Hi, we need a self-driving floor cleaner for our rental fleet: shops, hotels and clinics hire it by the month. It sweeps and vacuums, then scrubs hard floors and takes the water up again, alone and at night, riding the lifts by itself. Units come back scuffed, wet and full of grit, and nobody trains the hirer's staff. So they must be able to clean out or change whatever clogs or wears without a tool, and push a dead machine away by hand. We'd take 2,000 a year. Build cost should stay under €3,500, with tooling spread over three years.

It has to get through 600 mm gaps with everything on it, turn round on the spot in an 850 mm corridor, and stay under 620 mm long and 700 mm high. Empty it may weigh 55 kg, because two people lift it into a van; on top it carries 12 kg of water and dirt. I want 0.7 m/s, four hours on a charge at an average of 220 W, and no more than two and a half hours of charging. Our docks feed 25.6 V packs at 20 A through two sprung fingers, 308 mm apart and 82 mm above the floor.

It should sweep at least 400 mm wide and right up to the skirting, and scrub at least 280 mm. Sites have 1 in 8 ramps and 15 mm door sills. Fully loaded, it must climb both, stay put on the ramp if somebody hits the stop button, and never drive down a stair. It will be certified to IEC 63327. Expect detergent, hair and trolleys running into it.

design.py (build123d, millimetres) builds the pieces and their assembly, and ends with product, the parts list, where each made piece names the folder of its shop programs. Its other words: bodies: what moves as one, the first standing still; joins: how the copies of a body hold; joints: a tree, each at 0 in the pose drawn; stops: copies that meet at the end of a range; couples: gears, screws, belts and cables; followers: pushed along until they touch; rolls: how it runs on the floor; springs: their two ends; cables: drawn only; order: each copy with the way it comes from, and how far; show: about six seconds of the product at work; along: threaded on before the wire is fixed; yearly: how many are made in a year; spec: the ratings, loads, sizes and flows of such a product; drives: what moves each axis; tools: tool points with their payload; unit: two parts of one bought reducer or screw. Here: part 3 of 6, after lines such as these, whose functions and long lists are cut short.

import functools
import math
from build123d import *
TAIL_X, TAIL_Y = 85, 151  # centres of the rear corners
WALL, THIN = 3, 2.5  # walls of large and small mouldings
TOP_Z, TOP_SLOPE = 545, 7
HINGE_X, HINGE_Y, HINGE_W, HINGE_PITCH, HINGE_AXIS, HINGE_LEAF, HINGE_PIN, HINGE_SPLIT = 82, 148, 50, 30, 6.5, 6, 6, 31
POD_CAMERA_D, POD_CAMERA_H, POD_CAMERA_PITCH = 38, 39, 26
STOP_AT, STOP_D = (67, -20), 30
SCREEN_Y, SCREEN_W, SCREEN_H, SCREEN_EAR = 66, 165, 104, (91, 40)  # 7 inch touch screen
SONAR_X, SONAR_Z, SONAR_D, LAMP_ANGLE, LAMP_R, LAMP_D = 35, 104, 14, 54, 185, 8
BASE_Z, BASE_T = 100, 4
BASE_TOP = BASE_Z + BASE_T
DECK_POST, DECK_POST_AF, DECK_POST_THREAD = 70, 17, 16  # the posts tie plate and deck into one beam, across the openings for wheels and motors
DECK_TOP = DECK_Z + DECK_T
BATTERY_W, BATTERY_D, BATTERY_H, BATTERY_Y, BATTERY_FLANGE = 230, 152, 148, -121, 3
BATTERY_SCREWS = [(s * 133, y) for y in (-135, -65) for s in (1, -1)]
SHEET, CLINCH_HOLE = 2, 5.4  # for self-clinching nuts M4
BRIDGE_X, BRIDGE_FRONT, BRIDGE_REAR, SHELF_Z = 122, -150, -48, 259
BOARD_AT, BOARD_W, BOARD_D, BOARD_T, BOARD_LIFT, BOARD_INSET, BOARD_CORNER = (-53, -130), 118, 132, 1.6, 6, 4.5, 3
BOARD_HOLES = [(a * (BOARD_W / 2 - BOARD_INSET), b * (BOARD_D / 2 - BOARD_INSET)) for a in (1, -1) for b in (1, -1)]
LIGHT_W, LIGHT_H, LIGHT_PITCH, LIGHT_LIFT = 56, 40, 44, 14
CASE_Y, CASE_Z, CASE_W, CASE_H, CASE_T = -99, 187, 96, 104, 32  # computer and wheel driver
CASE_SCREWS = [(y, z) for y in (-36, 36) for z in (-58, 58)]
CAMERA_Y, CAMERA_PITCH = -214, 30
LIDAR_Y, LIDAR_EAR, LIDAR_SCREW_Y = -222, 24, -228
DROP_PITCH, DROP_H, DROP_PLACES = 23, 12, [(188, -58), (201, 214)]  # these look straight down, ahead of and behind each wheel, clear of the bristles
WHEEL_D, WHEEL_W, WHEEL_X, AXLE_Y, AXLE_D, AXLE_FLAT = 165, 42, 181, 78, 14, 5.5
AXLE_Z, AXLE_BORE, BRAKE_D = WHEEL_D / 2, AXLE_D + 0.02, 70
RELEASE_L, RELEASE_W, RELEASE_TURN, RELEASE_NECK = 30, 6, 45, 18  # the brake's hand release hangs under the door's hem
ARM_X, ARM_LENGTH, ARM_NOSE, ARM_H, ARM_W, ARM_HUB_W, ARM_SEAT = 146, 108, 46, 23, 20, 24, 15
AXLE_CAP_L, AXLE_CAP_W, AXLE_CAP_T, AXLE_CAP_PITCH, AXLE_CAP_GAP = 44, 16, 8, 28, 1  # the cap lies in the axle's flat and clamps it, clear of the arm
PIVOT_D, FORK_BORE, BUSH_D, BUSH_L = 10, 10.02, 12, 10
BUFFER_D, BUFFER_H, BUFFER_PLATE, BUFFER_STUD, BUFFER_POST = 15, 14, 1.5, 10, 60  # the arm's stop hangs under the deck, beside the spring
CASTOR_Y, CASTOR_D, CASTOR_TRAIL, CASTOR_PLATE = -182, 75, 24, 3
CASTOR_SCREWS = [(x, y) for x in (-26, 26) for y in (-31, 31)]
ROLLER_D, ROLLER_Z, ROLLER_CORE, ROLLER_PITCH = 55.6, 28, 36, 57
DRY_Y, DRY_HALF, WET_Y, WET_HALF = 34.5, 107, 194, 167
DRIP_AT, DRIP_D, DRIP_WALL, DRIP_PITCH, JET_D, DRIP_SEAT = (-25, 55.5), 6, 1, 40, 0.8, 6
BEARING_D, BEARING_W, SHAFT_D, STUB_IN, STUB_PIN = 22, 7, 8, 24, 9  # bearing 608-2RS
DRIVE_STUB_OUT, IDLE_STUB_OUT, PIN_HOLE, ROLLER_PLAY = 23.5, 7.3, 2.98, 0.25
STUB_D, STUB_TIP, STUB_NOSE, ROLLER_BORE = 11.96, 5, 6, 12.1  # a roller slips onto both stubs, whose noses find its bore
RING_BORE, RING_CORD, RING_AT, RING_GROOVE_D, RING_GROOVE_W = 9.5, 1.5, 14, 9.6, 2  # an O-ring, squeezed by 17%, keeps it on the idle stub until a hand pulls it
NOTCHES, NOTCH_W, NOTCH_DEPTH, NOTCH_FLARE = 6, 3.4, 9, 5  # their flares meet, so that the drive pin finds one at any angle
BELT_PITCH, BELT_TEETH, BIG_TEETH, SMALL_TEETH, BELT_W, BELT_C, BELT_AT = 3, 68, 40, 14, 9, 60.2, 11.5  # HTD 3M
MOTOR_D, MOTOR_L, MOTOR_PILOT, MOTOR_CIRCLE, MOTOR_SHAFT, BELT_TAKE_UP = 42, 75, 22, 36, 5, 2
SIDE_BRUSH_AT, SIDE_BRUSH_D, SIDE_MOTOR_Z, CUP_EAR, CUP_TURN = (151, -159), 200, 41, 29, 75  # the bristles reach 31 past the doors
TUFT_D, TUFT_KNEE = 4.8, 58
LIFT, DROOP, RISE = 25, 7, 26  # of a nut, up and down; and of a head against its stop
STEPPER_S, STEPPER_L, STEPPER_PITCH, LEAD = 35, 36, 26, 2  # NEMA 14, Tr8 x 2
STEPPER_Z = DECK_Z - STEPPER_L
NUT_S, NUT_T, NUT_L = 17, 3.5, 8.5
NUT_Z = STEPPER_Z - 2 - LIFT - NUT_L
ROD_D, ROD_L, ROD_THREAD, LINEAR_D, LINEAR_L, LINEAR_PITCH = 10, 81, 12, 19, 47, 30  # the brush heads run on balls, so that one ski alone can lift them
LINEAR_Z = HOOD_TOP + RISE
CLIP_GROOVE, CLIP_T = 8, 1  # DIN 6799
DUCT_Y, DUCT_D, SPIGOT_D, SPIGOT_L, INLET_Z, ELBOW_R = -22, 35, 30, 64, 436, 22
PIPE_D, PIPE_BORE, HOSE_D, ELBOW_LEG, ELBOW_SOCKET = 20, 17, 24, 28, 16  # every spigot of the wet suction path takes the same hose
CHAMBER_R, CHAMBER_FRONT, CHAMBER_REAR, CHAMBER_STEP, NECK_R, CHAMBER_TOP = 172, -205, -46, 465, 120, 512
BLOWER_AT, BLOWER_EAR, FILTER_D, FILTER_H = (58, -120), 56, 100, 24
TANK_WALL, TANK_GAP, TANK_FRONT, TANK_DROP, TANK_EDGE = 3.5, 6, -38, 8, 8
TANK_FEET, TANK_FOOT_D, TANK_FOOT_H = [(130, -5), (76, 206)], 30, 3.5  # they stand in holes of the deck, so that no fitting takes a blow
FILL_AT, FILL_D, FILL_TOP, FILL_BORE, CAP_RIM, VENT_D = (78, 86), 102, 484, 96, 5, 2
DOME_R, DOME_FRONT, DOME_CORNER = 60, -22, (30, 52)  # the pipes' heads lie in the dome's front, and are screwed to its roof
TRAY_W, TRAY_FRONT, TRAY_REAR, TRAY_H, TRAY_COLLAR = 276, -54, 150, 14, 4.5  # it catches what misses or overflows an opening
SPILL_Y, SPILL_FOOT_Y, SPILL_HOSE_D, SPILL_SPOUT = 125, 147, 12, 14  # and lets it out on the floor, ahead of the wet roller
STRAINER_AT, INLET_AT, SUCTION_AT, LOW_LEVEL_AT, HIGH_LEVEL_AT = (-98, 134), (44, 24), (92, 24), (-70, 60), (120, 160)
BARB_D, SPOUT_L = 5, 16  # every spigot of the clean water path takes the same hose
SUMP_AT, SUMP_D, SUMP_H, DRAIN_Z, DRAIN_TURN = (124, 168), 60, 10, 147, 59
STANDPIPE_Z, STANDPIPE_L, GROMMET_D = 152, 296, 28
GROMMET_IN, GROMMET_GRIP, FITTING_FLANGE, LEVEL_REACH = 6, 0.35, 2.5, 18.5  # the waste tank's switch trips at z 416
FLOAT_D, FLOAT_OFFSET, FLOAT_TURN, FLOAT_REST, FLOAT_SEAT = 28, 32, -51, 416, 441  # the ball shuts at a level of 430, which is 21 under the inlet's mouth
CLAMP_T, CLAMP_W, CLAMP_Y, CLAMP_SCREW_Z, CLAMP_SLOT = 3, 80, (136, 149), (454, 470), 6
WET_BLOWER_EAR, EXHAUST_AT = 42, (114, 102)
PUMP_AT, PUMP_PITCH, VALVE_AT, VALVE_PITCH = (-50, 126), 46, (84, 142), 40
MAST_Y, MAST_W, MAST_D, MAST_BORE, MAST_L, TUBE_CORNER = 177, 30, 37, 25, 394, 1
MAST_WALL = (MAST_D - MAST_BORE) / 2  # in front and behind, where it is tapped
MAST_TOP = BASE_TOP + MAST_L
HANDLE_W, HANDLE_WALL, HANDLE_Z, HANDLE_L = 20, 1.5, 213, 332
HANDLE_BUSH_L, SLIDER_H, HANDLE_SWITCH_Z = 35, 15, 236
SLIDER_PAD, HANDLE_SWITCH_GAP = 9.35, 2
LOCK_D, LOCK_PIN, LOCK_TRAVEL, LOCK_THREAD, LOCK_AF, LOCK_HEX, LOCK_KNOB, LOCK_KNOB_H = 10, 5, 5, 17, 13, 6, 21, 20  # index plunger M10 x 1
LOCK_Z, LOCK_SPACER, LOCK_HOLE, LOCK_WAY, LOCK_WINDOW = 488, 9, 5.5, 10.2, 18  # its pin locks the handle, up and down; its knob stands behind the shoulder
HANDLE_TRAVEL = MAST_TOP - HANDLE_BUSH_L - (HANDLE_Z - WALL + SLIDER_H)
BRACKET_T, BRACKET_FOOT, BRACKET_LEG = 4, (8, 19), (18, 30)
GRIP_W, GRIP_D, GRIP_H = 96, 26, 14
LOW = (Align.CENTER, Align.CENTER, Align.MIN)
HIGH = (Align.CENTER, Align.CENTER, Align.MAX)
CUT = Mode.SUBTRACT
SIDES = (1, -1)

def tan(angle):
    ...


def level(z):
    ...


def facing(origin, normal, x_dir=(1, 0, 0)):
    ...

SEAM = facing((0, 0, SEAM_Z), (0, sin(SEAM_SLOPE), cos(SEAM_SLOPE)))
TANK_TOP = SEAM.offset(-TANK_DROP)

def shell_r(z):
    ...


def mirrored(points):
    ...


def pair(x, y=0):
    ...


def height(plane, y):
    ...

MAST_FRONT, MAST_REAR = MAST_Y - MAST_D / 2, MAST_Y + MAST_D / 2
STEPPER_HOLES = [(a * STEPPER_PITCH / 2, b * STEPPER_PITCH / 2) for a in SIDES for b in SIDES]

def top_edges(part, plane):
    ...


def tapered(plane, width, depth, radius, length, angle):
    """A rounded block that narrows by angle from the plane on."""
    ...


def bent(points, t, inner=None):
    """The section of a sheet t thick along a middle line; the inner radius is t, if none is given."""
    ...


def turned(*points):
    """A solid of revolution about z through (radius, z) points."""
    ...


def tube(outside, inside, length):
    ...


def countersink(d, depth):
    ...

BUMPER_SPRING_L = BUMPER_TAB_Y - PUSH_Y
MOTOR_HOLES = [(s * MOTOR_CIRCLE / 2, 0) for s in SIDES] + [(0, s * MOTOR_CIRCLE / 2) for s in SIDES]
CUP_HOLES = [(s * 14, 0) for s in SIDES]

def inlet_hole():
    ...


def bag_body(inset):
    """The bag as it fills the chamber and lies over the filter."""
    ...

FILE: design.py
def make_dust_bag():
    with BuildPart() as bag:
        add(bag_body(0))
        add([bag_body(0.6), inlet_hole()], mode=CUT)
    return bag.part


# Tanks


def tank_plan(z, inset):
    r, near = shell_r(z) - TANK_GAP - inset, (z - DECK_TOP) * tan(0.6) + inset
    notch = MAST_W / 2 + 1 + near
    with BuildSketch() as plan:
        with BuildLine():
            Polyline((TAIL_X, TAIL_Y + r - TAIL_X), (notch, TAIL_Y + r - TAIL_X), (notch, MAST_FRONT - 5 - near * 0.18), (1 + near, SPILL_Y - 15 - near * 0.18),
                     (1 + near, 25 + near * 0.3), (43 + near * 0.535, TANK_FRONT + near), (r, TANK_FRONT + near), (r, TAIL_Y))
            RadiusArc((r, TAIL_Y), (TAIL_X, TAIL_Y + r - TAIL_X), TAIL_X - r)
        make_face()
        corners = [v for v in plan.vertices() if v.X < TAIL_X - 1 or v.Y < 0]
        hollow = [v for v in corners if abs(v.X - notch) < 0.01 and v.Y < MAST_Y]
        fillet([v for v in corners if v not in hollow], 14 - inset)
        fillet(plan.vertices().sort_by_distance(hollow[0].center())[0], 10 + inset)
    return plan.sketch


def dome_plan(inset):
    (x, y), r = FILL_AT, DOME_R - inset
    with BuildSketch() as plan:
        with BuildLine():
            Polyline((x - r, y), (x - r, DOME_CORNER[0] + inset * 0.3), (DOME_CORNER[1] + inset * 0.535, DOME_FRONT + inset), (x + r, DOME_FRONT + inset), (x + r, y))
            ThreePointArc((x + r, y), (x, y + r), (x - r, y))
        make_face()
        fillet([v for v in plan.vertices() if v.Y < y - 1], 16 - inset)
    return plan.sketch


@functools.cache
def tank_body(inset, sump=False):
    """The tank on the right, less inset all round."""
    foot = DECK_TOP + inset
    with BuildPart() as body:
        loft([level(z) * tank_plan(z, inset) for z in (foot, TOP_Z)], ruled=True)
        split(bisect_by=TANK_TOP.offset(-inset), keep=Keep.BOTTOM)
        fillet(top_edges(body, SEAM) + body.edges().group_by(Axis.Z)[0], TANK_EDGE - inset)
        loft([level(FILL_TOP - down) * dome_plan(inset - down * tan(1)) for down in (60, inset)], ruled=True)
        fillet(body.edges(Select.NEW), 1.5 + inset)
        fillet(body.edges().group_by(Axis.Z)[-1], 4.5 - inset)
        with Locations(*[(x, y, foot) for x, y in TANK_FEET]):
            Cone(TANK_FOOT_D / 2 - 1 - 0.8 * inset, TANK_FOOT_D / 2 - inset / 2, TANK_FOOT_H, align=HIGH)
        fillet(body.edges().group_by(Axis.Z)[0], 2.5 - inset / 2)
        if sump:  # the floor drains into it
            with Locations((*SUMP_AT, foot)):
                Cone(SUMP_D / 2 - 1 - inset, SUMP_D / 2 - inset, SUMP_H, align=HIGH)
            fillet(body.edges().sort_by(lambda e: (e.bounding_box().center() - (*SUMP_AT, foot)).length)[0], 0.5 + inset)
            fillet(body.edges().group_by(Axis.Z)[0], 3 - inset / 2)
    return body.part


FILL_HOLE = (facing((*FILL_AT, FILL_TOP), (0, 0, 1)), FILL_D)


def tank(holes, sump=False):
    with BuildPart() as body:
        add(tank_body(0, sump))
        add(tank_body(TANK_WALL, sump), mode=CUT)
        for place, d in [FILL_HOLE, *holes]:
            with Locations(place):
                Cylinder(d / 2, 2 * TANK_WALL + 2, mode=CUT)
    return body.part


def floor_hole(x, y, down=0):
    return facing((x, y, DECK_TOP - down), (0, 0, -1))


WASTE_HOLES = [(place, GROMMET_D) for place in (floor_hole(*SUMP_AT, SUMP_H), floor_hole(*INLET_AT), floor_hole(*SUCTION_AT), Plane(TANK_TOP.location * Pos(*HIGH_LEVEL_AT)))]
CLEAN_HOLES = [(floor_hole(-x, y), GROMMET_D) for x, y in (STRAINER_AT, LOW_LEVEL_AT)]  # before mirroring


def make_waste_tank():
    with BuildPart() as body:
        add(tank(WASTE_HOLES, True))
        with Locations(*[(x, y, FILL_TOP) for x, y in (INLET_AT, SUCTION_AT)]):
            countersink(4, TANK_WALL + 1)
    return body.part


def make_clean_tank():
    with BuildPart() as body:
        add(mirror(tank(CLEAN_HOLES), Plane.YZ, mode=Mode.PRIVATE))
    return body.part


@functools.cache
def make_tank_cap():
    r = FILL_BORE / 2
    with BuildPart() as plug:
        add(turned((0, -9), (r - 0.6, -9), (r + 0.2, -TANK_WALL), (r + 0.3, 0), (r + CAP_RIM, 0), (r + CAP_RIM, THIN), (r - 1.9, THIN), (r - 2.5, -6.5), (0, -6.5)))
        add(tapered(level(-7), 70, 2.6, 1, 19, 1))  # grip
        with Locations((0, r / 2, -6.5)):
            Hole(VENT_D / 2, THIN)  # air follows the water that is pumped out
    return plug.part


def tray_body(inset):
    """The underside lies on z = 0."""
    with BuildPart() as body:
        add(tapered(facing((0, (TRAY_FRONT + TRAY_REAR) / 2, TRAY_H), (0, 0, 1)), TRAY_W - 2 * inset, TRAY_REAR - TRAY_FRONT - 2 * inset, 24 - inset, inset - TRAY_H, 3))
        fillet(body.edges().group_by(Axis.Z)[0], 4.5 - inset)
    return body.part


def tray_bores():
    """The two openings, and the way to the spout."""
    r, spout = FILL_BORE / 2, SPILL_HOSE_D / 2 - 3
    return [*[Pos(*at) * turned((0, -7), (r - 0.1, -7), (r, TRAY_COLLAR), (0, TRAY_COLLAR)) for at in mirrored([FILL_AT])],
            Pos(0, SPILL_Y) * turned((0, -SPILL_SPOUT), (spout, -SPILL_SPOUT), (spout + 0.2, 1), (spout + 1.7, THIN), (0, THIN))]


def make_spill_tray():
    """It lies on both domes, and its collars are buttoned into their openings."""
    r, spout = FILL_D / 2 + 0.2, SPILL_HOSE_D / 2 - 1.5
    with BuildPart() as tray:
        add(tray_body(0))
        add(tray_body(THIN), mode=CUT)
        with Locations(*mirrored([FILL_AT])):
            add(turned((0, -7), (r - 1, -7), (r + 0.5, -TANK_WALL - 0.4), (r, -TANK_WALL - 0.1), (r, THIN), (r - 0.2, TRAY_COLLAR), (0, TRAY_COLLAR)))
        with Locations((0, SPILL_Y)):
            Cone(spout, spout + 0.3, SPILL_SPOUT, align=HIGH)
        add(tray_bores(), mode=CUT)
    return tray.part


def make_standpipe():
    return tube(PIPE_D, PIPE_BORE, STANDPIPE_L)


def make_tank_clamp():
    """It is pressed onto both tanks, and screwed to the mast through slots that take up their height."""
    middle, y = TANK_TOP.offset(CLAMP_T / 2), MAST_FRONT - CLAMP_T / 2
    with BuildPart() as clamp:
        with BuildSketch(TANK_TOP):
            with Locations((0, sum(CLAMP_Y) / 2)):
                RectangleRounded(CLAMP_W, CLAMP_Y[1] - CLAMP_Y[0], 6)
        extrude(amount=CLAMP_T)
        with BuildSketch(Plane.YZ):
            add(bent([(CLAMP_Y[0], height(middle, CLAMP_Y[0])), (y, height(middle, y)), (y, CLAMP_SCREW_Z[1] + 9)], CLAMP_T))
        extrude(amount=MAST_W / 2, both=True)
        with BuildSketch(Plane.XZ.offset(-y)):
            with Locations(*[(0, z) for z in CLAMP_SCREW_Z]):
                SlotCenterToCenter(CLAMP_SLOT, 4.5, rotation=90)
        extrude(amount=CLAMP_T / 2, both=True, mode=CUT)
    return clamp.part

# Handle

MAST_HOLES = [*[(1, z + dz, 4) for z in (0, DECK_TOP - BASE_TOP) for dz in BRACKET_LEG], *[(-1, z - BASE_TOP, 4) for z in CLAMP_SCREW_Z],
              (1, LOCK_Z - BASE_TOP, LOCK_D), (1, HANDLE_SWITCH_Z - BASE_TOP, 8)]  # side, height, thread
LOCK_HOLES = [LOCK_Z - HANDLE_Z - k * HANDLE_TRAVEL for k in (0, 1)]


def mast_section():
    with BuildSketch() as section:
        RectangleRounded(MAST_W, MAST_D, TUBE_CORNER)
        RectangleRounded(MAST_BORE, MAST_BORE, 0.5, mode=CUT)
    return section.sketch


def make_handle_mast():
    with BuildPart() as mast:
        extrude(mast_section(), amount=MAST_L)
        for side, z, d in MAST_HOLES:
            with Locations(facing((0, side * MAST_D / 2, z), (0, side, 0))):
                Hole(d / 2, MAST_WALL + 1)
    return mast.part


def make_handle_tube():
    with BuildPart() as body:
        with BuildSketch():
            RectangleRounded(HANDLE_W, HANDLE_W, TUBE_CORNER)
            Rectangle(HANDLE_W - 2 * HANDLE_WALL, HANDLE_W - 2 * HANDLE_WALL, mode=CUT)
        extrude(amount=HANDLE_L)
        with Locations(*[facing((0, HANDLE_W / 2, z), (0, 1, 0)) for z in LOCK_HOLES]):
            Hole(LOCK_HOLE / 2, HANDLE_WALL + 1)
    return body.part


def handle_bore():
    return tapered(level(WALL + 1), HANDLE_W + 0.92, HANDLE_W + 0.92, 0.7, -HANDLE_BUSH_L - WALL - 2, 0.5)


def bush_moulding():
    """The flange's underside lies on z = 0."""
    bore = MAST_BORE - 0.1
    with BuildPart() as bush:
        add(tapered(Plane.XY, bore, bore, 1.5, -HANDLE_BUSH_L, 0.5))
        with BuildSketch():
            RectangleRounded(MAST_W, MAST_W, 2)
        extrude(amount=WALL)
        add(handle_bore(), mode=CUT)
    return bush.part


def make_handle_bush():
    with BuildPart() as bush:
        add(bush_moulding())
        with Locations(facing((0, MAST_W / 2, LOCK_Z - MAST_TOP), (0, 1, 0))):
            Cylinder(LOCK_WAY / 2, 8, align=HIGH, mode=CUT)
    return bush.part


def slider_room():
    return tapered(level(SLIDER_H + 1), HANDLE_W + 0.4, HANDLE_W + 0.4, 0.7, WALL - SLIDER_H - 1, 0.6)


def make_handle_slider():
    with BuildPart() as slider:
        add(tapered(level(SLIDER_H), HANDLE_W + 2.8, HANDLE_W + 2.8, 1.5, -SLIDER_H, 0.6))
        for x, y in mirrored([(SLIDER_PAD, s * SLIDER_PAD) for s in SIDES]):  # pads that run in the mast's corners
            add(tapered(facing((x, y, SLIDER_H), (0, 0, 1)), 6, 6, 1.2, -SLIDER_H, 0.6))
        add(slider_room(), mode=CUT)
        Cylinder(3.3, 3 * WALL, mode=CUT)
    return slider.part


def grip_body(inset):
    """The underside of its roof lies on z = 0."""
    with BuildPart() as body:
        add(tapered(level(WALL - GRIP_H - inset), GRIP_W - 2 * inset, GRIP_D - 2 * inset + 1 + 2 * inset * tan(1), 9 - inset, GRIP_H, 1))
        fillet(top_edges(body, Plane.XY), WALL + 0.4 - inset)
    return body.part


def make_handle_grip():
    with BuildPart() as grip:
        add(grip_body(0))
        add(grip_body(WALL), mode=CUT)
        for x in (-30, -HANDLE_W / 2 - 1.1, HANDLE_W / 2 + 1.1, 30):  # ribs; the inner two key the tube
            add(tapered(facing((x, 0, 1), (0, 0, 1)), 2, GRIP_D - 3, 0.5, 5 - GRIP_H, 0.6))
        Cylinder(3.3, 3 * WALL, mode=CUT)
    return grip.part


# Boards

SOCKETS = {  # on the control board
    "battery": (-14, -55), "wheel power": (-46, -20.5),
    "front roller": (-40, 58), "rear roller": (-21, 58), "wet roller": (-2, 58), "wet blower": (17, 58), "dust blower": (36, 58),
    "dry lift": (-35, 43), "wet lift": (-12, 43), "squeegee lift": (11, 43),
    "wheel signals": (-53, -7), "computer": (-53, 8), "main switch": (-53, 22), "stop button": (-53, 35),
    "dry home": (53, 51), "wet home": (53, 41), "squeegee home": (53, 31), "handle switch": (53, 21), "clean level": (53, 12), "waste level": (53, 4),
    "pump": (53, -5), "water valve": (53, -14), "right side brush": (53, -23), "left side brush": (53, -32), "light": (53, -41), "right bumper switch": (53, -50),
    "right rear drop": (44, 46), "left rear drop": (44, 36), "right rear sonar": (44, 26), "left rear sonar": (44, 16), "right side drop": (44, 6), "left side drop": (44, -4),
    "right front drop": (44, -40), "left front drop": (44, -50), "left bumper switch": (44, -60), "bumper": (29, -60),
}
LIGHT_SOCKET = (0, 6 - LIGHT_H / 2)


def board(width, depth, holes):
    with BuildPart() as bare:
        with BuildSketch():
            RectangleRounded(width, depth, BOARD_CORNER)
            with Locations(*holes):
                Circle(1.6, mode=CUT)
        extrude(amount=BOARD_T)
    return bare.part


def make_control_board():
    return board(BOARD_W, BOARD_D, BOARD_HOLES)


def make_light_board():
    return board(LIGHT_W, LIGHT_H, mirrored([(LIGHT_PITCH / 2, 0)]))


# Standard parts

BUTTON_HEADS = {3: (5.7, 1.65, 2), 4: (7.6, 2.2, 2.5), 5: (9.5, 2.75, 3), 6: (10.5, 3.3, 4)}  # ISO 7380: head, height, key
CAP_HEADS = {3: (5.5, 2.5), 4: (7, 3), 5: (8.5, 4), 6: (10, 5)}  # ISO 4762: head, key


def socket(body, key, top, depth):
    with BuildPart() as screw:
        add(body)
        with BuildSketch(level(top)):
            RegularPolygon(key / 2, 6, major_radius=False)
        extrude(amount=-depth, mode=CUT)
    return screw.part


def shank(d, length):
    return [(0, -length), (d * 0.38, -length), (d / 2, d * 0.12 - length)]


@functools.cache
def button_screw(d, length):
    head, high, key = BUTTON_HEADS[d]
    return socket(turned(*shank(d, length), (d / 2, 0), (head / 2, 0), (head / 2, high * 0.15), (head * 0.4, high * 0.65), (head * 0.22, high), (0, high)), key, high, high * 0.6)


@functools.cache
def cap_screw(d, length):
    head, key = CAP_HEADS[d]
    return socket(turned(*shank(d, length), (d / 2, 0), (head / 2, 0), (head / 2, d * 0.9), (head * 0.45, d), (0, d)), key, d, d * 0.55)


@functools.cache
def sunk_screw(d, length):
    return socket(turned(*shank(d, length), (d / 2, -0.62 * d), (1.12 * d, 0), (0, 0)), BUTTON_HEADS[d][2], 0, 0.42 * d)


@functools.cache
def set_screw(d, length):
    return socket(turned(*shank(d, length), (d / 2, 0), (0, 0)), d / 2, 0, d * 0.4)


@functools.cache
def tapping_screw(d, length):
    head, high = 1.9 * d, 0.83 * d
    with BuildPart() as screw:
        add(turned((0, -length), (d * 0.1, -length), (d / 2, d * 0.8 - length), (d / 2, 0), (head / 2, 0), (head / 2, high * 0.58), (head * 0.33, high), (0, high)))
        with Locations(Location((0, 0, high), 0), Location((0, 0, high), 90)):
            Box(d, d / 5, high, mode=CUT)
    return screw.part


@functools.cache
def shoulder_screw(d, length, thread):
    """The shoulder's end lies on z = 0."""
    head, high, key, reach = {5: (9, 4, 2.5, 8), 8: (13, 5.5, 4, 11)}[d]
    return socket(turned(*shank(thread, reach), (thread / 2, 0), (d / 2 - 0.01, 0), (d / 2 - 0.01, length), (head / 2, length), (head / 2, length + high), (0, length + high)), key, length + high, high / 2)


@functools.cache
def knurled(collar, bore, high=3.5):
    """A thumb screw's head, or a knurled nut."""
    with BuildPart() as knob:
        add(turned((bore / 2, 0), (4, 0), (4, collar), (8, collar), (8, collar + high), (bore / 2, collar + high)))
        with Locations((0, 0, collar + high / 2)):
            with PolarLocations(8, 24):
                Box(0.7, 0.7, high + 0.2, rotation=(0, 0, 45), mode=CUT)
    return knob.part


@functools.cache
def make_thumb_screw():
    with BuildPart() as screw:
        add([knurled(6, 0), turned(*shank(4, 12), (2, 0), (0, 0))])
    return screw.part


@functools.cache
def make_side_brush_screw():
    """A flat thumb screw M3 x 8, which stays clear of sills."""
    with BuildPart() as screw:
        add(turned(*shank(3, 8), (1.5, 0), (6, 0), (6, 2.5), (0, 2.5)))
        with Locations((0, 0, 1.25)):
            with PolarLocations(6, 18):
                Box(0.7, 0.7, 2.7, rotation=(0, 0, 45), mode=CUT)
    return screw.part


@functools.cache
def plain_wheel(d, bore, width):
    """For a shoulder screw of that length, whose shoulder ends on z = 0."""
    r, a, b = d / 2, 0.2, width - 0.2
    return turned((bore / 2 + 0.04, a), (r - 1.5, a), (r, a + 1.5), (r, b - 1.5), (r - 1.5, b), (bore / 2 + 0.04, b))


RING_TERMINAL_HOLE = 4.3  # hole in the ring
RING_TERMINAL_B = 9.5  # ring's outer diameter
RING_TERMINAL_T = 1  # ring thickness
RING_TERMINAL_F = 8.3  # from the stud's axis to the sleeve
RING_TERMINAL_H = 13.5  # sleeve length
RING_TERMINAL_BARREL = 5.6  # barrel's outer diameter; its bore is BARREL - 2 T
RING_TERMINAL_BARRELL = 6.2  # barrel length
RING_TERMINAL_SLEEVE = 6.7  # sleeve diameter before crimping


def make_ring_terminal_terminal():
    with BuildPart() as terminal:
        with BuildSketch():
            Circle(RING_TERMINAL_B / 2)
            with Locations((RING_TERMINAL_F / 2 - 0.1, 0)):
                Rectangle(RING_TERMINAL_F - 0.2, 0.85 * RING_TERMINAL_BARREL)  # the neck, which runs into the barrel
            Circle(RING_TERMINAL_HOLE / 2, mode=Mode.SUBTRACT)
        extrude(amount=RING_TERMINAL_T)
        with BuildSketch(Plane.YZ.offset(RING_TERMINAL_F - 0.8)):
            with Locations((0, RING_TERMINAL_BARREL / 2)):
                Circle(RING_TERMINAL_BARREL / 2)
                Circle(RING_TERMINAL_BARREL / 2 - RING_TERMINAL_T, mode=Mode.SUBTRACT)
        extrude(amount=RING_TERMINAL_BARRELL)
    return terminal.part


def make_ring_terminal_sleeve():
    with BuildPart() as sleeve:
        with BuildSketch(Plane.YZ.offset(RING_TERMINAL_F)):
            with Locations((0, RING_TERMINAL_BARREL / 2)):
                Circle(RING_TERMINAL_SLEEVE / 2)
                Circle(RING_TERMINAL_BARREL / 2 + 0.03, mode=Mode.SUBTRACT)
        extrude(amount=RING_TERMINAL_H)
        fillet(sleeve.edges().filter_by(GeomType.CIRCLE).group_by(Axis.X)[-1].sort_by(SortBy.RADIUS)[-1], 0.2)
    return sleeve.part


@functools.cache
def bearing_ring(outside, inside):
    r, bore = outside / 2, inside / 2
    if inside == SHAFT_D:
        return turned((bore + 0.3, 0), (r, 0), (r, BEARING_W), (bore + 0.3, BEARING_W), (bore, BEARING_W - 0.3), (bore, 0.3))
    return turned((bore, 0), (r - 0.3, 0), (r, 0.3), (r, BEARING_W - 0.3), (r - 0.3, BEARING_W), (bore, BEARING_W))


def hexagon(flats, length, bore=0):
    with BuildPart() as body:
        with BuildSketch():
            RegularPolygon(flats / 2, 6, major_radius=False)
            if bore:
                Circle(bore / 2, mode=CUT)
        extrude(amount=length)
    return body.part


@functools.cache
def nylon_nut(d):
    flats, low, high = {4: (7, 3.2, 5), 5: (8, 4.7, 6.2), 6: (10, 5.2, 7)}[d]  # ISO 10511
    with BuildPart() as nut:
        add([hexagon(flats, low, d), turned((d / 2, low), (0.47 * flats, low), (0.4 * flats, high), (d / 2, high))])
    return nut.part


@functools.cache
def make_clinch_nut():
    return turned((2, -0.9), (CLINCH_HOLE / 2, -0.9), (CLINCH_HOLE / 2, 0), (3.95, 0), (3.95, 2), (2, 2))


@functools.cache
def lock_nut(d):
    return hexagon(*{6: (10, 3), 8: (13, 4)}[d], d)


@functools.cache
def hex_post(length):
    """M4, a stud below and a tapped hole above."""
    with BuildPart() as post:
        add(hexagon(8, length))
        Cylinder(2, 5, align=HIGH)
        with Locations((0, 0, length)):
            Hole(2, 12)
    return post.part


@functools.cache
def make_deck_post():
    """Tapped M6 below, and M5 above, where the deck takes a countersunk head."""
    with BuildPart() as post:
        add(hexagon(DECK_POST_AF, DECK_POST))
        with Locations(FLIP):
            Hole(3, DECK_POST_THREAD)
        with Locations((0, 0, DECK_POST)):
            Hole(2.5, DECK_POST_THREAD)
    return post.part


@functools.cache
def make_arm_stop_post():
    """M4, tapped at both ends."""
    with BuildPart() as post:
        add(hexagon(8, BUFFER_POST))
        with Locations(Pos(0, 0, BUFFER_POST), FLIP):
            Hole(2, 12)
    return post.part


@functools.cache
def make_arm_stop_stud():
    """The face that bears on the post lies on z = 0."""
    return turned(*shank(4, BUFFER_STUD), (2, 0), (BUFFER_D / 2, 0), (BUFFER_D / 2, BUFFER_PLATE), (0, BUFFER_PLATE))


@functools.cache
def make_arm_stop():
    return turned((0, BUFFER_PLATE), (BUFFER_D / 2, BUFFER_PLATE), (BUFFER_D / 2, BUFFER_H - 2), (BUFFER_D / 2 - 2, BUFFER_H), (0, BUFFER_H))


@functools.cache
def make_clip():
    with BuildPart() as clip:
        with BuildSketch():
            Circle(8)
            Circle(CLIP_GROOVE / 2, mode=CUT)
            Polygon((0, 3.3), (0, -3.3), (3, -3.3), (9, -4), (9, 4), (3, 3.3), align=None, mode=CUT)
        extrude(amount=CLIP_T)
    return clip.part


@functools.cache
def rubber_foot(d, high):
    return turned((0, 0), (0, -high), (0.42 * d, -high), (d / 2, 0))


@functools.cache
def make_drive_pin():
    return turned((0, 0), (1.2, 0), (1.5, 0.3), (1.5, 19.7), (1.2, 20), (0, 20))


@functools.cache
def make_stub_ring():
    with BuildPart() as ring:
        Torus((RING_BORE + RING_CORD) / 2, RING_CORD / 2)
    return ring.part


@functools.cache
def clinch_stud(d, length):
    return turned((0, 0), (d / 2, 0), (d / 2, length - 0.11 * d), (0.39 * d, length), (0, length))


@functools.cache
def make_pivot_bush():
    r = PIVOT_D / 2 + 0.02
    return turned((r, 1 - BUSH_L), (BUSH_D / 2, 1 - BUSH_L), (BUSH_D / 2, 0), (9, 0), (9, 1), (r, 1))


@functools.cache
def make_linear_bush():
    with BuildPart() as bush:
        with Locations((0, 0, LINEAR_Z - BASE_TOP)):
            Cylinder(LINEAR_D / 2, LINEAR_L, align=LOW)
        with BuildSketch():
            Ellipse(20, 12)
            with GridLocations(LINEAR_PITCH, 0, 2, 1):
                Circle(2.25, mode=CUT)
        extrude(amount=4)
        Cylinder(ROD_D / 2 + 0.05, 100, mode=CUT)
    return bush.part


# Drives, bought as units


@functools.cache
def make_hub_motor_stator():
    """The wheel's middle lies on the origin; the axle points to -z, its flat to -y."""
    shoulder = ARM_X + ARM_W / 2 - WHEEL_X
    with BuildPart() as stator:
        add(turned((0, shoulder - ARM_W - 6), (AXLE_D / 2 - 0.5, shoulder - ARM_W - 6), (AXLE_D / 2 - 0.01, shoulder - ARM_W - 5), (AXLE_D / 2 - 0.01, shoulder), (10, shoulder), (10, -15),
                   (52, -15), (52, 15), (BRAKE_D / 2, 15), (BRAKE_D / 2, 0), (0, 0)))
        with Locations((0, -AXLE_FLAT, ARM_X - WHEEL_X)):
            Box(AXLE_D, 4, AXLE_CAP_W + 0.4, align=(Align.CENTER, Align.MAX, Align.CENTER), mode=CUT)
    return stator.part


@functools.cache
def make_hub_brake():
    """Its springs press its lining against the rotor's cover whenever its coil is dead."""
    neck = RELEASE_NECK / 2
    with BuildPart() as brake:
        add(turned((0, 0), (BRAKE_D / 2, 0), (BRAKE_D / 2, 15.8), (neck, 15.8), (neck, 27), (6.03, 27), (6.03, 22.5), (4.03, 22.5), (4.03, 13.05), (6.05, 13.05), (6.05, 9.95), (0, 9.95)))
        with BuildSketch(level(22.5)):  # the lever swings in this gap
            with PolarLocations(0, 3, -90, 1.5 * RELEASE_TURN):
                Rectangle(RELEASE_NECK, RELEASE_W + 0.06, align=(Align.MIN, Align.CENTER))
        extrude(amount=5, mode=CUT)
    return brake.part


@functools.cache
def make_brake_lever():
    """Its cam lifts the lining and stays past centre, and its switch keeps the driver off meanwhile; neither is drawn."""
    with BuildPart() as lever:
        add(turned((0, 10), (6, 10), (6, 13), (4, 13), (4, 22.55), (6, 22.55), (6, 27), (0, 27)))
        with Locations((0, 0, 22.55)):
            Box(RELEASE_W, RELEASE_L, 4.45, align=(Align.CENTER, Align.MAX, Align.MIN))
            with Locations((0, -RELEASE_L)):
                Cylinder(5, 12, align=LOW)
    return lever.part


@functools.cache
def make_hub_motor_rotor():
    w = WHEEL_W / 2
    with BuildPart() as rotor:
        add(turned((10.03, -w), (24, -w), (28, 2 - w), (60, 2 - w), (62, -w + 1), (62, w - 1), (60, w - 2), (26, w - 2), (22, w), (RELEASE_NECK / 2 + 0.03, w), (RELEASE_NECK / 2 + 0.03, 16), (53, 16), (53, -16), (10.03, -16)))
        with Locations((0, 0, w - 2)):
            with PolarLocations(43, 6):
                Box(26, 5, 1.6, align=LOW)
    return rotor.part


@functools.cache
def make_tyre():
    with BuildPart() as tyre:
        with BuildSketch(Plane.XZ) as section:
            with Locations((62, 0)):
                Rectangle(WHEEL_D / 2 - 62, WHEEL_W, align=(Align.MIN, Align.CENTER))
            fillet(section.vertices().group_by(Axis.X)[-1], 10)
            with Locations((WHEEL_D / 2, -6), (WHEEL_D / 2, 6)):
                Rectangle(5, 2.5, mode=CUT)
        revolve(axis=Axis.Z)
    return tyre.part


def make_castor_plate():
    with BuildPart() as plate:
        with BuildSketch():
            RectangleRounded(67, 77, 7)
            with Locations(*CASTOR_SCREWS):
                Circle(3.3, mode=CUT)
        extrude(amount=-CASTOR_PLATE)
        add(turned((0, 0), (0, -18), (10, -18), (10, -15.1), (6, -15.1), (6, -8), (24, -8), (24, 0)))
    return plate.part


def make_castor_fork():
    axle = (CASTOR_TRAIL, CASTOR_D / 2 - BASE_Z)
    with BuildPart() as fork:
        add(turned((6.05, -8.05), (6.05, -15), (25, -15), (25, -8.05)))
        with BuildSketch(Plane.YZ.offset(16)):
            Polygon((-17, -14), (17, -14), (axle[0] + 9, axle[1] + 3), (axle[0] - 7, axle[1] - 6), align=None)
            with Locations(axle):
                Circle(10)
        extrude(amount=2.5)
        mirror(about=Plane.YZ)
        with Locations(facing((0, *axle), (1, 0, 0), (0, 1, 0))):
            Cylinder(4, 40)
    return fork.part


def make_castor_wheel():
    r = CASTOR_D / 2
    with BuildPart() as wheel:
        add(turned((4.03, -15.8), (9, -15.8), (11, -6), (27, -6), (28, -12.5), (r, -12.5), (r, 12.5), (28, 12.5), (27, 6), (11, 6), (9, 15.8), (4.03, 15.8)))
        fillet([e for e in wheel.edges().filter_by(GeomType.CIRCLE) if e.radius > r - 0.1], 5)
    return wheel.part


@functools.cache
def make_roller_motor():
    """The face lies on z = 0, the body below."""
    with BuildPart() as motor:
        add(turned((0, -MOTOR_L), (MOTOR_D / 2 - 1, -MOTOR_L), (MOTOR_D / 2, 1 - MOTOR_L), (MOTOR_D / 2, 0), (MOTOR_PILOT / 2, 0), (MOTOR_PILOT / 2, 2), (2.53, 2), (2.53, -10.05), (14.5, -10.05),
                   (14.5, -50.05), (0, -50.05)))
        with Locations(*MOTOR_HOLES):
            Hole(1.5, 6.5)
    return motor.part


@functools.cache
def make_roller_motor_rotor():
    return turned((0, -50), (14, -50), (14, -10.1), (MOTOR_SHAFT / 2, -10.1), (MOTOR_SHAFT / 2, BELT_AT + 6), (0, BELT_AT + 6))


BIG_R, SMALL_R = (n * BELT_PITCH / (2 * math.pi) for n in (BIG_TEETH, SMALL_TEETH))
BELT_SLANT = math.asin((BIG_R - SMALL_R) / BELT_C)
BELT_RUN = BELT_C * math.cos(BELT_SLANT)


def pulley(teeth, radius, bore, phase):
    """The belt's middle lies on z = 0."""
    with BuildPart() as wheel:
        with BuildSketch():
            Circle(radius - 0.4)
            Circle(bore / 2, mode=CUT)
            with PolarLocations(radius - 0.4, teeth, math.degrees(phase)):
                Rectangle(2.6, 1.9, mode=CUT)
        extrude(amount=BELT_W / 2 + 0.5, both=True)
    return wheel.part


@functools.cache
def make_roller_pulley():
    phase = BELT_SLANT - math.pi / 2 - (BELT_PITCH / 2 - 2 * BELT_RUN - SMALL_R * (math.pi - 2 * BELT_SLANT)) / BIG_R
    with BuildPart() as wheel:
        add(pulley(BIG_TEETH, BIG_R, SHAFT_D + 0.03, phase))
        with Locations(facing((0, 0, 0), (1, 0, 0), (0, 1, 0))):
            Cylinder(2, BIG_R, align=LOW, mode=CUT)  # M4
    return wheel.part


@functools.cache
def make_motor_pulley():
    with BuildPart() as wheel:
        add(pulley(SMALL_TEETH, SMALL_R, MOTOR_SHAFT + 0.03, math.pi / 2 - BELT_SLANT - (BELT_PITCH / 2 - BELT_RUN) / SMALL_R))
        with Locations((0, 0, BELT_W / 2 + 0.5), (0, 0, -BELT_W / 2 - 1.3)):
            add(tube(18, MOTOR_SHAFT + 0.03, 0.8))
        with Locations(facing((0, 0, 0), (1, 0, 0), (0, 1, 0))):
            Cylinder(1.5, SMALL_R, align=LOW, mode=CUT)  # M3
    return wheel.part


def on_belt(s, h):
    """The point s along the pitch line and h outside it; the motor lies on +x."""
    a, wrap = BELT_SLANT, SMALL_R * (math.pi - 2 * BELT_SLANT)
    if s < BELT_RUN:
        return (BIG_R + h) * math.sin(a) + s * math.cos(a), (BIG_R + h) * math.cos(a) - s * math.sin(a)
    if s < BELT_RUN + wrap:
        t = math.pi / 2 - a - (s - BELT_RUN) / SMALL_R
        return BELT_C + (SMALL_R + h) * math.cos(t), (SMALL_R + h) * math.sin(t)
    s -= BELT_RUN + wrap
    if s < BELT_RUN:
        return BELT_C + (SMALL_R + h) * math.sin(a) - s * math.cos(a), -(SMALL_R + h) * math.cos(a) - s * math.sin(a)
    t = a - math.pi / 2 - (s - BELT_RUN) / BIG_R
    return (BIG_R + h) * math.cos(t), (BIG_R + h) * math.sin(t)


@functools.cache
def make_belt():
    tooth, back = [(-0.9, -0.38), (-0.55, -1.5), (0.55, -1.5), (0.9, -0.38)], 0.8
    big, small = on_belt(0, back), on_belt(BELT_RUN, back)
    with BuildPart() as belt:
        with BuildSketch():
            with BuildLine():
                Line(big, small)
                ThreePointArc(small, (BELT_C + SMALL_R + back, 0), (small[0], -small[1]))
                Line((small[0], -small[1]), (big[0], -big[1]))
                ThreePointArc((big[0], -big[1]), (-BIG_R - back, 0), big)
            make_face()
            Polygon(*[on_belt((k + 0.5) * BELT_PITCH + u, h) for k in range(BELT_TEETH) for u, h in tooth][::-1], align=None, mode=CUT)
        extrude(amount=BELT_W / 2, both=True)
    return belt.part


def roller_notch():
    """Two opposite notches, whose mouth lies on z = 0."""
    half = [(NOTCH_W / 2, -NOTCH_DEPTH), (NOTCH_W / 2, -NOTCH_FLARE), (NOTCH_W / 2 + NOTCH_FLARE + 0.5, 0.5)]
    with BuildPart() as notch:
        with BuildSketch(Plane.YZ):
            Polygon(*half, *[(-y, z) for y, z in half[::-1]], align=None)
        extrude(amount=11, both=True)
    return notch.part


def roller(half):
    """A tufted roller along z. It slips onto its stubs; the drive pin lies in the notches at its +z end, and the other end's bore is smooth, for the O-ring."""
    end, seat, bore = half - 2, half - BEARING_W - STUB_IN - ROLLER_PLAY, ROLLER_BORE / 2
    with BuildSketch() as rows:
        with PolarLocations(0, 6):
            Polygon((ROLLER_CORE / 2 - 1, -1.2), (ROLLER_D / 2 - 0.1, -2.2), (ROLLER_D / 2 - 0.1, 2.2), (ROLLER_CORE / 2 - 1, 1.2), align=None)
    with BuildPart() as brush:
        Cylinder(ROLLER_CORE / 2, 2 * end)
        for way in SIDES:  # the rows of bristles meet in a V
            add([Solid.extrude_linear_with_rotation(face, (0, 0, 0), (0, 0, way * (end - 1)), way * 40) for face in rows.faces()])
            add(turned((0, way * seat), (bore, way * seat), (bore, way * (end - 9)), (bore + 1, way * (end - 7)), (14.5, way * (end - 7)), (14.5, way * end), (0, way * end)), mode=CUT)
        for k in range(NOTCHES // 2):
            add(Location((0, 0, end - 7), k * 360 / NOTCHES) * roller_notch(), mode=CUT)
    return brush.part


@functools.cache
def make_dry_roller():
    return roller(DRY_HALF)


def make_wet_roller():
    return roller(WET_HALF)


SIDE_SHAFT, SIDE_FLAT = 15, 9


@functools.cache
def make_side_motor():
    """The face lies on z = 0, the shaft points down."""
    with BuildPart() as motor:
        add(turned((3.03, -2), (8, -2), (8, 0), (18, 0), (18, 26), (17, 27), (17, 58), (6, 58), (6, 60), (0, 60), (0, 12.05), (5.05, 12.05), (5.05, 7.95), (3.03, 7.95)))
        with Locations(*CUP_HOLES):
            Cylinder(1.5, 6.5, align=LOW, mode=CUT)
    return motor.part


def flat_shaft(more=0):
    with BuildPart() as shaft:
        with BuildSketch(level(-SIDE_SHAFT)):
            Circle(3 + more)
            with Locations((2.5 + more, 0)):
                Rectangle(4, 8, align=(Align.MIN, Align.CENTER), mode=CUT)
        extrude(amount=SIDE_FLAT)
    return shaft.part


@functools.cache
def make_side_motor_shaft():
    with BuildPart() as shaft:
        add([turned((0, SIDE_FLAT - SIDE_SHAFT), (3, SIDE_FLAT - SIDE_SHAFT), (3, 8), (5, 8), (5, 12), (0, 12)), flat_shaft()])
        with Locations((0, 0, -SIDE_SHAFT)):
            Cylinder(1.5, 7, align=LOW, mode=CUT)  # M3
    return shaft.part


@functools.cache
def make_side_brush():
    """Drawn under the motor's face, which lies on z = 0."""
    # The tufts are drawn as the floor bends them; free, they reach 4 lower
    low = TUFT_D / 2 + 0.2 - SIDE_MOTOR_Z
    with BuildPart() as tuft:
        with BuildLine(Plane.XZ) as way:
            FilletPolyline((19, 1 - SIDE_SHAFT), (TUFT_KNEE, low), (SIDE_BRUSH_D / 2, low), radius=30)
        with BuildSketch(Plane(origin=way.line @ 0, z_dir=way.line % 0)):
            Circle(TUFT_D / 2)
        sweep()
    with BuildPart() as brush:
        add(turned((1.7, -SIDE_SHAFT - 3), (24, -SIDE_SHAFT - 3), (26, -SIDE_SHAFT), (24, -10), (9, SIDE_FLAT - SIDE_SHAFT), (1.7, SIDE_FLAT - SIDE_SHAFT)))
        add(flat_shaft(0.03), mode=CUT)
        with PolarLocations(0, 12, -CUP_TURN):
            add(tuft.part)
    return brush.part


@functools.cache
def make_lift_motor():
    """The face lies on z = 0, the screw points down."""
    with BuildPart() as motor:
        with BuildSketch() as plan:
            Rectangle(STEPPER_S, STEPPER_S)
            chamfer(plan.vertices(), 3)
        extrude(amount=STEPPER_L)
        Cylinder(MOTOR_PILOT / 2, 2, align=HIGH)
        add(turned((0, -2), (4.03, -2), (4.03, 5.95), (10.3, 5.95), (10.3, 28.05), (0, 28.05)), mode=CUT)
        with Locations(*[(x, y, STEPPER_L) for x, y in STEPPER_HOLES]):
            Hole(1.5, 7.5)
    return motor.part


LEAD_L = STEPPER_Z - NUT_Z + DROOP


@functools.cache
def make_lead_screw():
    return turned((1.5, -LEAD_L), (3.6, -LEAD_L), (4, 0.4 - LEAD_L), (4, 6), (10, 6), (10, 28), (0, 28), (0, 8 - LEAD_L), (1.5, 8 - LEAD_L))


@functools.cache
def make_lead_nut():
    with BuildPart() as nut:
        with BuildSketch():
            RectangleRounded(NUT_S, NUT_S, 2)
        extrude(amount=NUT_T)
        Cylinder(5.1, NUT_L, align=LOW)
        Cylinder(4, NUT_L, align=LOW, mode=CUT)
    return nut.part


def footed(length, width, high, pitch, foot=4):
    """A case along x on a foot with two holes across it."""
    with BuildPart() as case:
        with BuildSketch():
            RectangleRounded(16, pitch + 12, 4)
            with GridLocations(0, pitch, 1, 2):
                Circle(2.25, mode=CUT)
        extrude(amount=foot)
        with BuildSketch():
            RectangleRounded(length, width, 4)
        extrude(amount=high)
    return case.part


PORT_Z = 16


def make_water_pump():
    with BuildPart() as pump:
        add(footed(34, 34, 38, PUMP_PITCH))
        with Locations(facing((0, 0, 20), (1, 0, 0), (0, 1, 0))):
            Cylinder(14, 50, align=LOW)
        with Locations(*[facing((0, s * 8, 28), (-1, 0, 0), (0, 1, 0)) for s in SIDES]):
            Cylinder(BARB_D / 2, 27, align=LOW)
    return pump.part


def make_water_valve():
    with BuildPart() as valve:
        add(footed(28, 26, 24, VALVE_PITCH))
        Cylinder(12, 48, align=LOW)
        with Locations(facing((0, 0, PORT_Z), (1, 0, 0), (0, 1, 0))):
            Cylinder(BARB_D / 2, 50)
    return valve.part


def blower(d, high, ear, inlet):
    """A scroll under z = 0 with two ears; its outlet points to +x."""
    with BuildPart() as case:
        with BuildSketch():
            Circle(d / 2)
            with Locations((0, -d * 0.4)):
                Rectangle(d / 2, d * 0.36, align=Align.MIN)
        extrude(amount=-high)
        with BuildSketch():
            SlotCenterToCenter(2 * ear, 12, rotation=90)
            with GridLocations(0, 2 * ear, 1, 2):
                Circle(2.25, mode=CUT)
        extrude(amount=-4)
        Cylinder(inlet / 2, 10, align=LOW)
        with Locations((0, 0, 3 - high)):
            Cylinder(d / 2 - 3, high - 6, align=LOW, mode=CUT)
            Cylinder(d * 0.18, 2 * high, align=LOW, mode=CUT)
            with Locations((0, 3 - d * 0.4)):
                Box(d, d * 0.36 - 6, high - 6, align=Align.MIN, mode=CUT)
    return case.part


def impeller(d, high):
    with BuildPart() as wheel:
        with Locations((0, 0, 3.05 - high)):
            Cylinder(d * 0.42, 3, align=LOW)
            Cylinder(d * 0.12, high * 0.6, align=LOW)
            with PolarLocations(d * 0.29, 9):
                Box(d * 0.22, 1.2, high - 9, align=LOW, rotation=(0, 0, 35))
    return wheel.part


DRY_BLOWER, WET_BLOWER = (96, 46), (70, 28)  # diameter, height


def make_dust_blower():
    return blower(*DRY_BLOWER, BLOWER_EAR, 40)


WET_INLET_Z = WET_BLOWER[1] + 10
WET_OUTLET = facing((EXHAUST_AT[0] - SUCTION_AT[0], EXHAUST_AT[1] - SUCTION_AT[1] - ELBOW_LEG + ELBOW_SOCKET, WET_BLOWER[1] / 2), (0, 1, 0))


def make_wet_blower():
    """It stands on z = 0, with its inlet on top and its outlet to the rear."""
    d, high = WET_BLOWER
    with BuildPart() as case:
        Cylinder(d / 2, high, align=LOW)
        Cylinder(PIPE_D / 2, WET_INLET_Z, align=LOW)
        with BuildSketch():
            SlotCenterToCenter(2 * WET_BLOWER_EAR, 12, rotation=90)
            with GridLocations(0, 2 * WET_BLOWER_EAR, 1, 2):
                Circle(2.25, mode=CUT)
        extrude(amount=4)
        with Locations(WET_OUTLET):
            Cylinder(PIPE_D / 2, WET_OUTLET.origin.Y, align=HIGH)
            Cylinder(PIPE_BORE / 2, WET_OUTLET.origin.Y, align=HIGH, mode=CUT)
        with Locations((0, 0, 3)):
            Cylinder(d / 2 - 3, high - 6, align=LOW, mode=CUT)
            Cylinder(PIPE_BORE / 2, WET_INLET_Z, align=LOW, mode=CUT)
    return case.part


# Supply, sensors and fittings, bought


def make_battery():
    with BuildPart() as pack:
        with BuildSketch():
            RectangleRounded(BATTERY_W, BATTERY_D, 10)
        extrude(amount=BATTERY_H)
        fillet(top_edges(pack, Plane.XY), 3)
        for s in SIDES:
            with BuildSketch():
                with Locations((s * (BATTERY_W / 2 + 11), (BRIDGE_FRONT + BRIDGE_REAR) / 2 - BATTERY_Y)):
                    Rectangle(32, BRIDGE_REAR - BRIDGE_FRONT)
            extrude(amount=BATTERY_FLANGE)
        with Locations(*[(x, y - BATTERY_Y, BATTERY_FLANGE) for x, y in BATTERY_SCREWS]):
            Hole(2.5, BATTERY_FLANGE)
        with Locations((-70, -BATTERY_D / 2, BATTERY_H - 50)):
            Box(30, 28, 20)  # keyed socket
        with Locations((-70, BATTERY_D / 2, 50)):
            Box(26, 8, 14)  # charging socket
    return pack.part


def finned_case(high):
    with BuildPart() as case:
        with BuildSketch():
            RectangleRounded(CASE_W, CASE_H + 24, 4)
            with Locations(*CASE_SCREWS):
                Circle(2.25, mode=CUT)
        extrude(amount=SHEET)
        Box(CASE_W, CASE_H, high, align=LOW)
        with Locations((0, 0, high)):
            with GridLocations(9, 0, 10, 1):
                Box(6, CASE_H, 10, mode=CUT)
    return case.part


def make_computer():
    return finned_case(CASE_T)


def make_wheel_driver():
    return finned_case(CASE_T - 2)


def make_lidar():
    with BuildPart() as lidar:
        with BuildSketch():
            RectangleRounded(38, 38, 6)
        extrude(amount=15)
        with BuildSketch():
            with Locations((0, LIDAR_SCREW_Y - LIDAR_Y)):
                SlotCenterToCenter(2 * LIDAR_EAR, 8)
                with GridLocations(2 * LIDAR_EAR, 0, 2, 1):
                    Circle(1.7, mode=CUT)
        extrude(amount=4)
        Cylinder(17.5, 33, align=LOW)
    return lidar.part


def make_depth_camera():
    with BuildPart() as camera:
        with BuildSketch():
            RectangleRounded(52, 54, 6)
        extrude(amount=17)
        with Locations((-13, 14, 17), (13, 14, 17), (0, -12, 17)):
            Hole(6, 1.5)
        with Locations(*mirrored([(CAMERA_PITCH / 2, 0)])):
            Cylinder(1.5, 7.5, align=LOW, mode=CUT)
    return camera.part


def make_pod_camera():
    r = POD_CAMERA_D / 2
    with BuildPart() as camera:
        add(turned((0, 0), (r, 0), (r, POD_CAMERA_H - 9), (r - 4, POD_CAMERA_H - 5), (r - 6, POD_CAMERA_H), (0, POD_CAMERA_H)))
        with Locations(facing((0, -r - 1, 18), (0, -1, 0))):
            Cylinder(7.5, 6, align=HIGH)
            Cone(3.5, 6, 2, align=HIGH, mode=CUT)
        with Locations(*mirrored([(POD_CAMERA_PITCH / 2, 0)])):
            Cylinder(1.5, 6.5, align=LOW, mode=CUT)
    return camera.part


@functools.cache
def make_drop_sensor():
    """Its back lies on z = 0, and it looks down."""
    with BuildPart() as sensor:
        with BuildSketch():
            SlotCenterToCenter(DROP_PITCH, 8, rotation=90)
            with GridLocations(0, DROP_PITCH, 1, 2):
                Circle(1.7, mode=CUT)
        extrude(amount=-4)
        Box(14, 14, DROP_H, align=HIGH)
        with Locations(*[(x, y, -DROP_H) for x, y in pair(3.2)]):
            Cylinder(2.4, 2, mode=CUT)
    return sensor.part


@functools.cache
def make_sonar():
    r = SONAR_D / 2
    return turned((0, -13), (r - 0.3, -13), (r - 0.3, -7), (r + 0.4, -THIN - 0.6), (r, -THIN - 0.5), (r, 0), (r + 1.5, 0), (r + 1, 0.8), (r - 2, 0.8), (r - 2, 0.4), (0, 0.4))


@functools.cache
def make_marker_lamp():
    r = LAMP_D / 2
    return turned((0, -10), (r - 0.2, -10), (r - 0.2, -6), (r + 0.4, -THIN - 0.2), (r, -THIN - 0.1), (r, 0), (r + 1, 0), (r + 1, 1), (r - 0.5, 2.6), (r - 2, 3.3), (0, 3.5))


@functools.cache
def barrel_switch(length):
    """M8 x 1; the sensing face lies on z = 0, the body above."""
    return turned((0, 0), (4, 0), (4, length - 4), (3, length - 4), (3, length), (0, length))


@functools.cache
def make_bumper_switch():
    """M8 x 1; the plunger comes out at -z."""
    with BuildPart() as switch:
        add(turned((2.03, -11), (4, -11), (4, BASE_T), (0, BASE_T), (0, -3), (2.03, -3)))
        with Locations((0, 0, BASE_T)):
            add(hexagon(11, 14))
    return switch.part


@functools.cache
def make_switch_plunger():
    return turned((0, -BUMPER_SPRING_L), (1.2, -BUMPER_SPRING_L), (2, 0.8 - BUMPER_SPRING_L), (2, -9), (0, -9))


def make_stop_button():
    with BuildPart() as body:
        add(turned((0, -36), (11, -36), (11, 0), (STOP_D / 2 - 1, 0), (STOP_D / 2 - 1, 3), (8.05, 3), (8.05, -8), (0, -8)))
        with Locations((0, 0, -24)):
            Box(15, 15, 20, align=HIGH)
    return body.part


def make_stop_head():
    r = STOP_D / 2
    return turned((0, -3), (8, -3), (8, 8), (r, 8), (r, 14), (r - 2, 16.5), (r - 7, 18), (0, 18.4))


def make_screen():
    with BuildPart() as screen:
        with BuildSketch():
            RectangleRounded(SCREEN_W, SCREEN_H, 3)
        extrude(amount=-WALL - 9)
        with BuildSketch(level(-WALL - 7)):
            with GridLocations(0, 2 * SCREEN_EAR[1], 1, 2):
                SlotCenterToCenter(2 * SCREEN_EAR[0], 10)
            with GridLocations(2 * SCREEN_EAR[0], 2 * SCREEN_EAR[1], 2, 2):
                Circle(2.1, mode=CUT)
        extrude(amount=-2.5)
    return screen.part

@functools.cache
def hinge_leaf(side, low, high):
    """A leaf of the torque hinge; its barrel reaches from low to high along the pin, which lies along y."""
    inner = HINGE_AXIS + 0.3
    with BuildPart() as leaf:
        with Locations((side * (HINGE_W / 2 + inner) / 2, 0)):
            Box(HINGE_W / 2 - inner, HINGE_W, HINGE_LEAF, align=LOW)
        fillet(leaf.edges().filter_by(Axis.Z).sort_by(lambda e: side * e.center().X)[-2:], 3)
        chamfer(leaf.faces().sort_by(Axis.Z)[-1].edges().sort_by(lambda e: side * e.center().X)[1:], 0.6)
        with Locations((side * (inner + 0.1) / 2, (low + high) / 2)):
            Box(inner + 0.1, high - low, HINGE_LEAF, align=LOW)
        with Locations(Location((0, (low + high) / 2, HINGE_AXIS), (90, 0, 0))):
            Cylinder(HINGE_AXIS, high - low)
            Cylinder(HINGE_PIN / 2 + 0.02, high - low, mode=CUT)
        with Locations(*[(side * HINGE_PITCH / 2, s * HINGE_PITCH / 2, HINGE_LEAF) for s in SIDES]):
            CounterSinkHole(2.65, 5.3, counter_sink_angle=90)
    return leaf.part


@functools.cache
def make_hinge_pin():
    with BuildPart() as pin:
        with Locations(Location((0, 0, HINGE_AXIS), (90, 0, 0))):
            Cylinder(HINGE_PIN / 2, HINGE_W - 1)
    return pin.part


def make_main_switch():
    with BuildPart() as switch:
        Box(19, 12.7, 11, align=HIGH)
        Box(7.8, 4.8, 17.1, align=HIGH)
        Box(21, 15, 2, align=LOW)
        with BuildSketch(Plane.XZ):
            Polygon((-8.3, 2), (8.3, 2), (8.3, 5.1), (-8.3, 3.1), align=None)
        extrude(amount=5, both=True)
    return switch.part


def make_dust_elbow():
    """Drawn in place: its socket takes the duct, its nose passes into the bag."""
    r, low, nose = DUCT_D / 2, INLET_Z - ELBOW_R, CHAMBER_REAR - 12
    with BuildPart() as elbow:
        with BuildSketch(facing((0, DUCT_Y, low), (0, 0, 1))):
            Circle(r + 0.6)
            Circle(r - 2, mode=CUT)
        revolve(axis=Axis((0, DUCT_Y - ELBOW_R, low), (1, 0, 0)), revolution_arc=90)
        with Locations(facing((0, DUCT_Y - ELBOW_R, INLET_Z), (0, -1, 0))):
            add(tube(DUCT_D + 1.2, DUCT_D - 4, DUCT_Y - ELBOW_R - nose))
        with Locations((0, DUCT_Y, low - 1)):
            add(turned((r - 1, 0), (r - 0.5, 0), (r - 0.5, -16), (r + 3, -16), (r + 3, 2), (r - 1, 2)))
    return elbow.part


def make_drip_elbow():
    """Its socket takes the drip bar's end, which lies on z = 0; the hose leaves along -x."""
    with BuildPart() as elbow:
        add(turned((DRIP_D / 2 - 0.04, -7), (5.5, -7), (5.5, 9), (0, 9), (0, 5.5), (2, 5.5), (2, 0), (DRIP_D / 2 - 0.04, 0)))
        with Locations(facing((0, 0, 3.5), (-1, 0, 0), (0, 1, 0)).offset(3)):
            Cylinder(5, 13, align=LOW)
        with Locations(facing((0, 0, 3.5), (-1, 0, 0), (0, 1, 0))):
            Cylinder(1.6, 16, align=LOW, mode=CUT)
    return elbow.part


def make_filter():
    with BuildPart() as cartridge:
        add(tube(FILTER_D, 39.6, FILTER_H))
        with Locations((0, 0, FILTER_H - 2)):
            Cylinder(22, 2, align=LOW)
        with Locations((0, 0, FILTER_H / 2)):
            with PolarLocations(FILTER_D / 2, 24):
                Box(36, 4, FILTER_H - 4, mode=CUT)  # pleats
    return cartridge.part


def tank_fitting(d, bore, inside, outside, wall=TANK_WALL):
    """A barbed plug for a hole d in a wall; z points out of the tank."""
    return turned((bore / 2, -inside), (d / 2 - 1, -inside), (d / 2 + 0.5, -wall - 0.4), (d / 2, -wall - 0.3), (d / 2, 0),
                  (d / 2 + 4, 0), (d / 2 + 4, FITTING_FLANGE), (BARB_D / 2, FITTING_FLANGE), (BARB_D / 2, outside), (bore / 2, outside))


GROMMET_L, STRAINER_L, LEVEL_L = GROMMET_IN + FITTING_FLANGE, 9.5, 6


@functools.cache
def make_tank_grommet():
    """Drawn free: tank and fitting squeeze its wall by 15%."""
    r, bore = GROMMET_D / 2 + GROMMET_GRIP, PIPE_D / 2 - GROMMET_GRIP
    return turned((bore, -GROMMET_IN), (r - 1, -GROMMET_IN), (r + 0.4, -TANK_WALL - 0.3), (r, -TANK_WALL - 0.2), (r, 0), (r + 4, 0), (r + 4, FITTING_FLANGE), (bore, FITTING_FLANGE))


def make_strainer():
    return tank_fitting(PIPE_D, 3, GROMMET_L + 12, STRAINER_L, GROMMET_L)


@functools.cache
def cable_grommet(hole):
    r, low = hole / 2, -BASE_T
    return turned((r - 2, low - 1.5), (r - 0.3, low - 1.5), (r + 0.7, low), (r, low), (r, 0), (r + 1.8, 0), (r + 1, 1.5), (r - 2, 1.5))


@functools.cache
def make_level_switch():
    """A barbed plug with a stem; the float and its 3 mm of travel are drawn as part of it."""
    r, middle = PIPE_D / 2, -FITTING_FLANGE - LEVEL_REACH
    return turned((0, middle - 9), (4, middle - 9), (4, middle - 6), (r - 1, middle - 6), (r - 1, middle + 6), (4, middle + 6), (4, -GROMMET_L - 2), (r - 1, -GROMMET_L - 2), (r + 0.5, -GROMMET_L - 0.4),
                  (r, -GROMMET_L - 0.3), (r, 0), (r + 4, 0), (r + 4, FITTING_FLANGE), (4, FITTING_FLANGE), (4, LEVEL_L), (0, LEVEL_L))


ELBOW_D, ELBOW_STOP = PIPE_D + 5, ELBOW_LEG - ELBOW_SOCKET


def elbow_body(reach, outside):
    """The corner lies on the origin. A pipe goes into the socket on -z, and the other leg runs along x."""
    with BuildPart() as body:
        with Locations((0, 0, ELBOW_D / 2)):
            Cylinder(ELBOW_D / 2, ELBOW_LEG + ELBOW_D / 2, align=HIGH)
        with Locations(Plane.YZ):
            Cylinder(outside / 2, reach, align=LOW)
            Cylinder(PIPE_BORE / 2, reach, align=LOW, mode=CUT)
        add(turned((0, 10), (9, 10), (9, -ELBOW_STOP), (PIPE_D / 2 - 0.03, -ELBOW_STOP), (PIPE_D / 2 - 0.03, -ELBOW_LEG), (0, -ELBOW_LEG)), mode=CUT)
    return body.part


@functools.cache
def make_pipe_elbow():
    return elbow_body(ELBOW_LEG, PIPE_D)


NECK_Z = STANDPIPE_Z + STANDPIPE_L + ELBOW_STOP
HEAD_TOP = FILL_TOP - TANK_WALL - NECK_Z
FLOAT_RISE = FLOAT_SEAT - math.sqrt(FLOAT_D**2 - PIPE_BORE**2) / 2 - FLOAT_REST
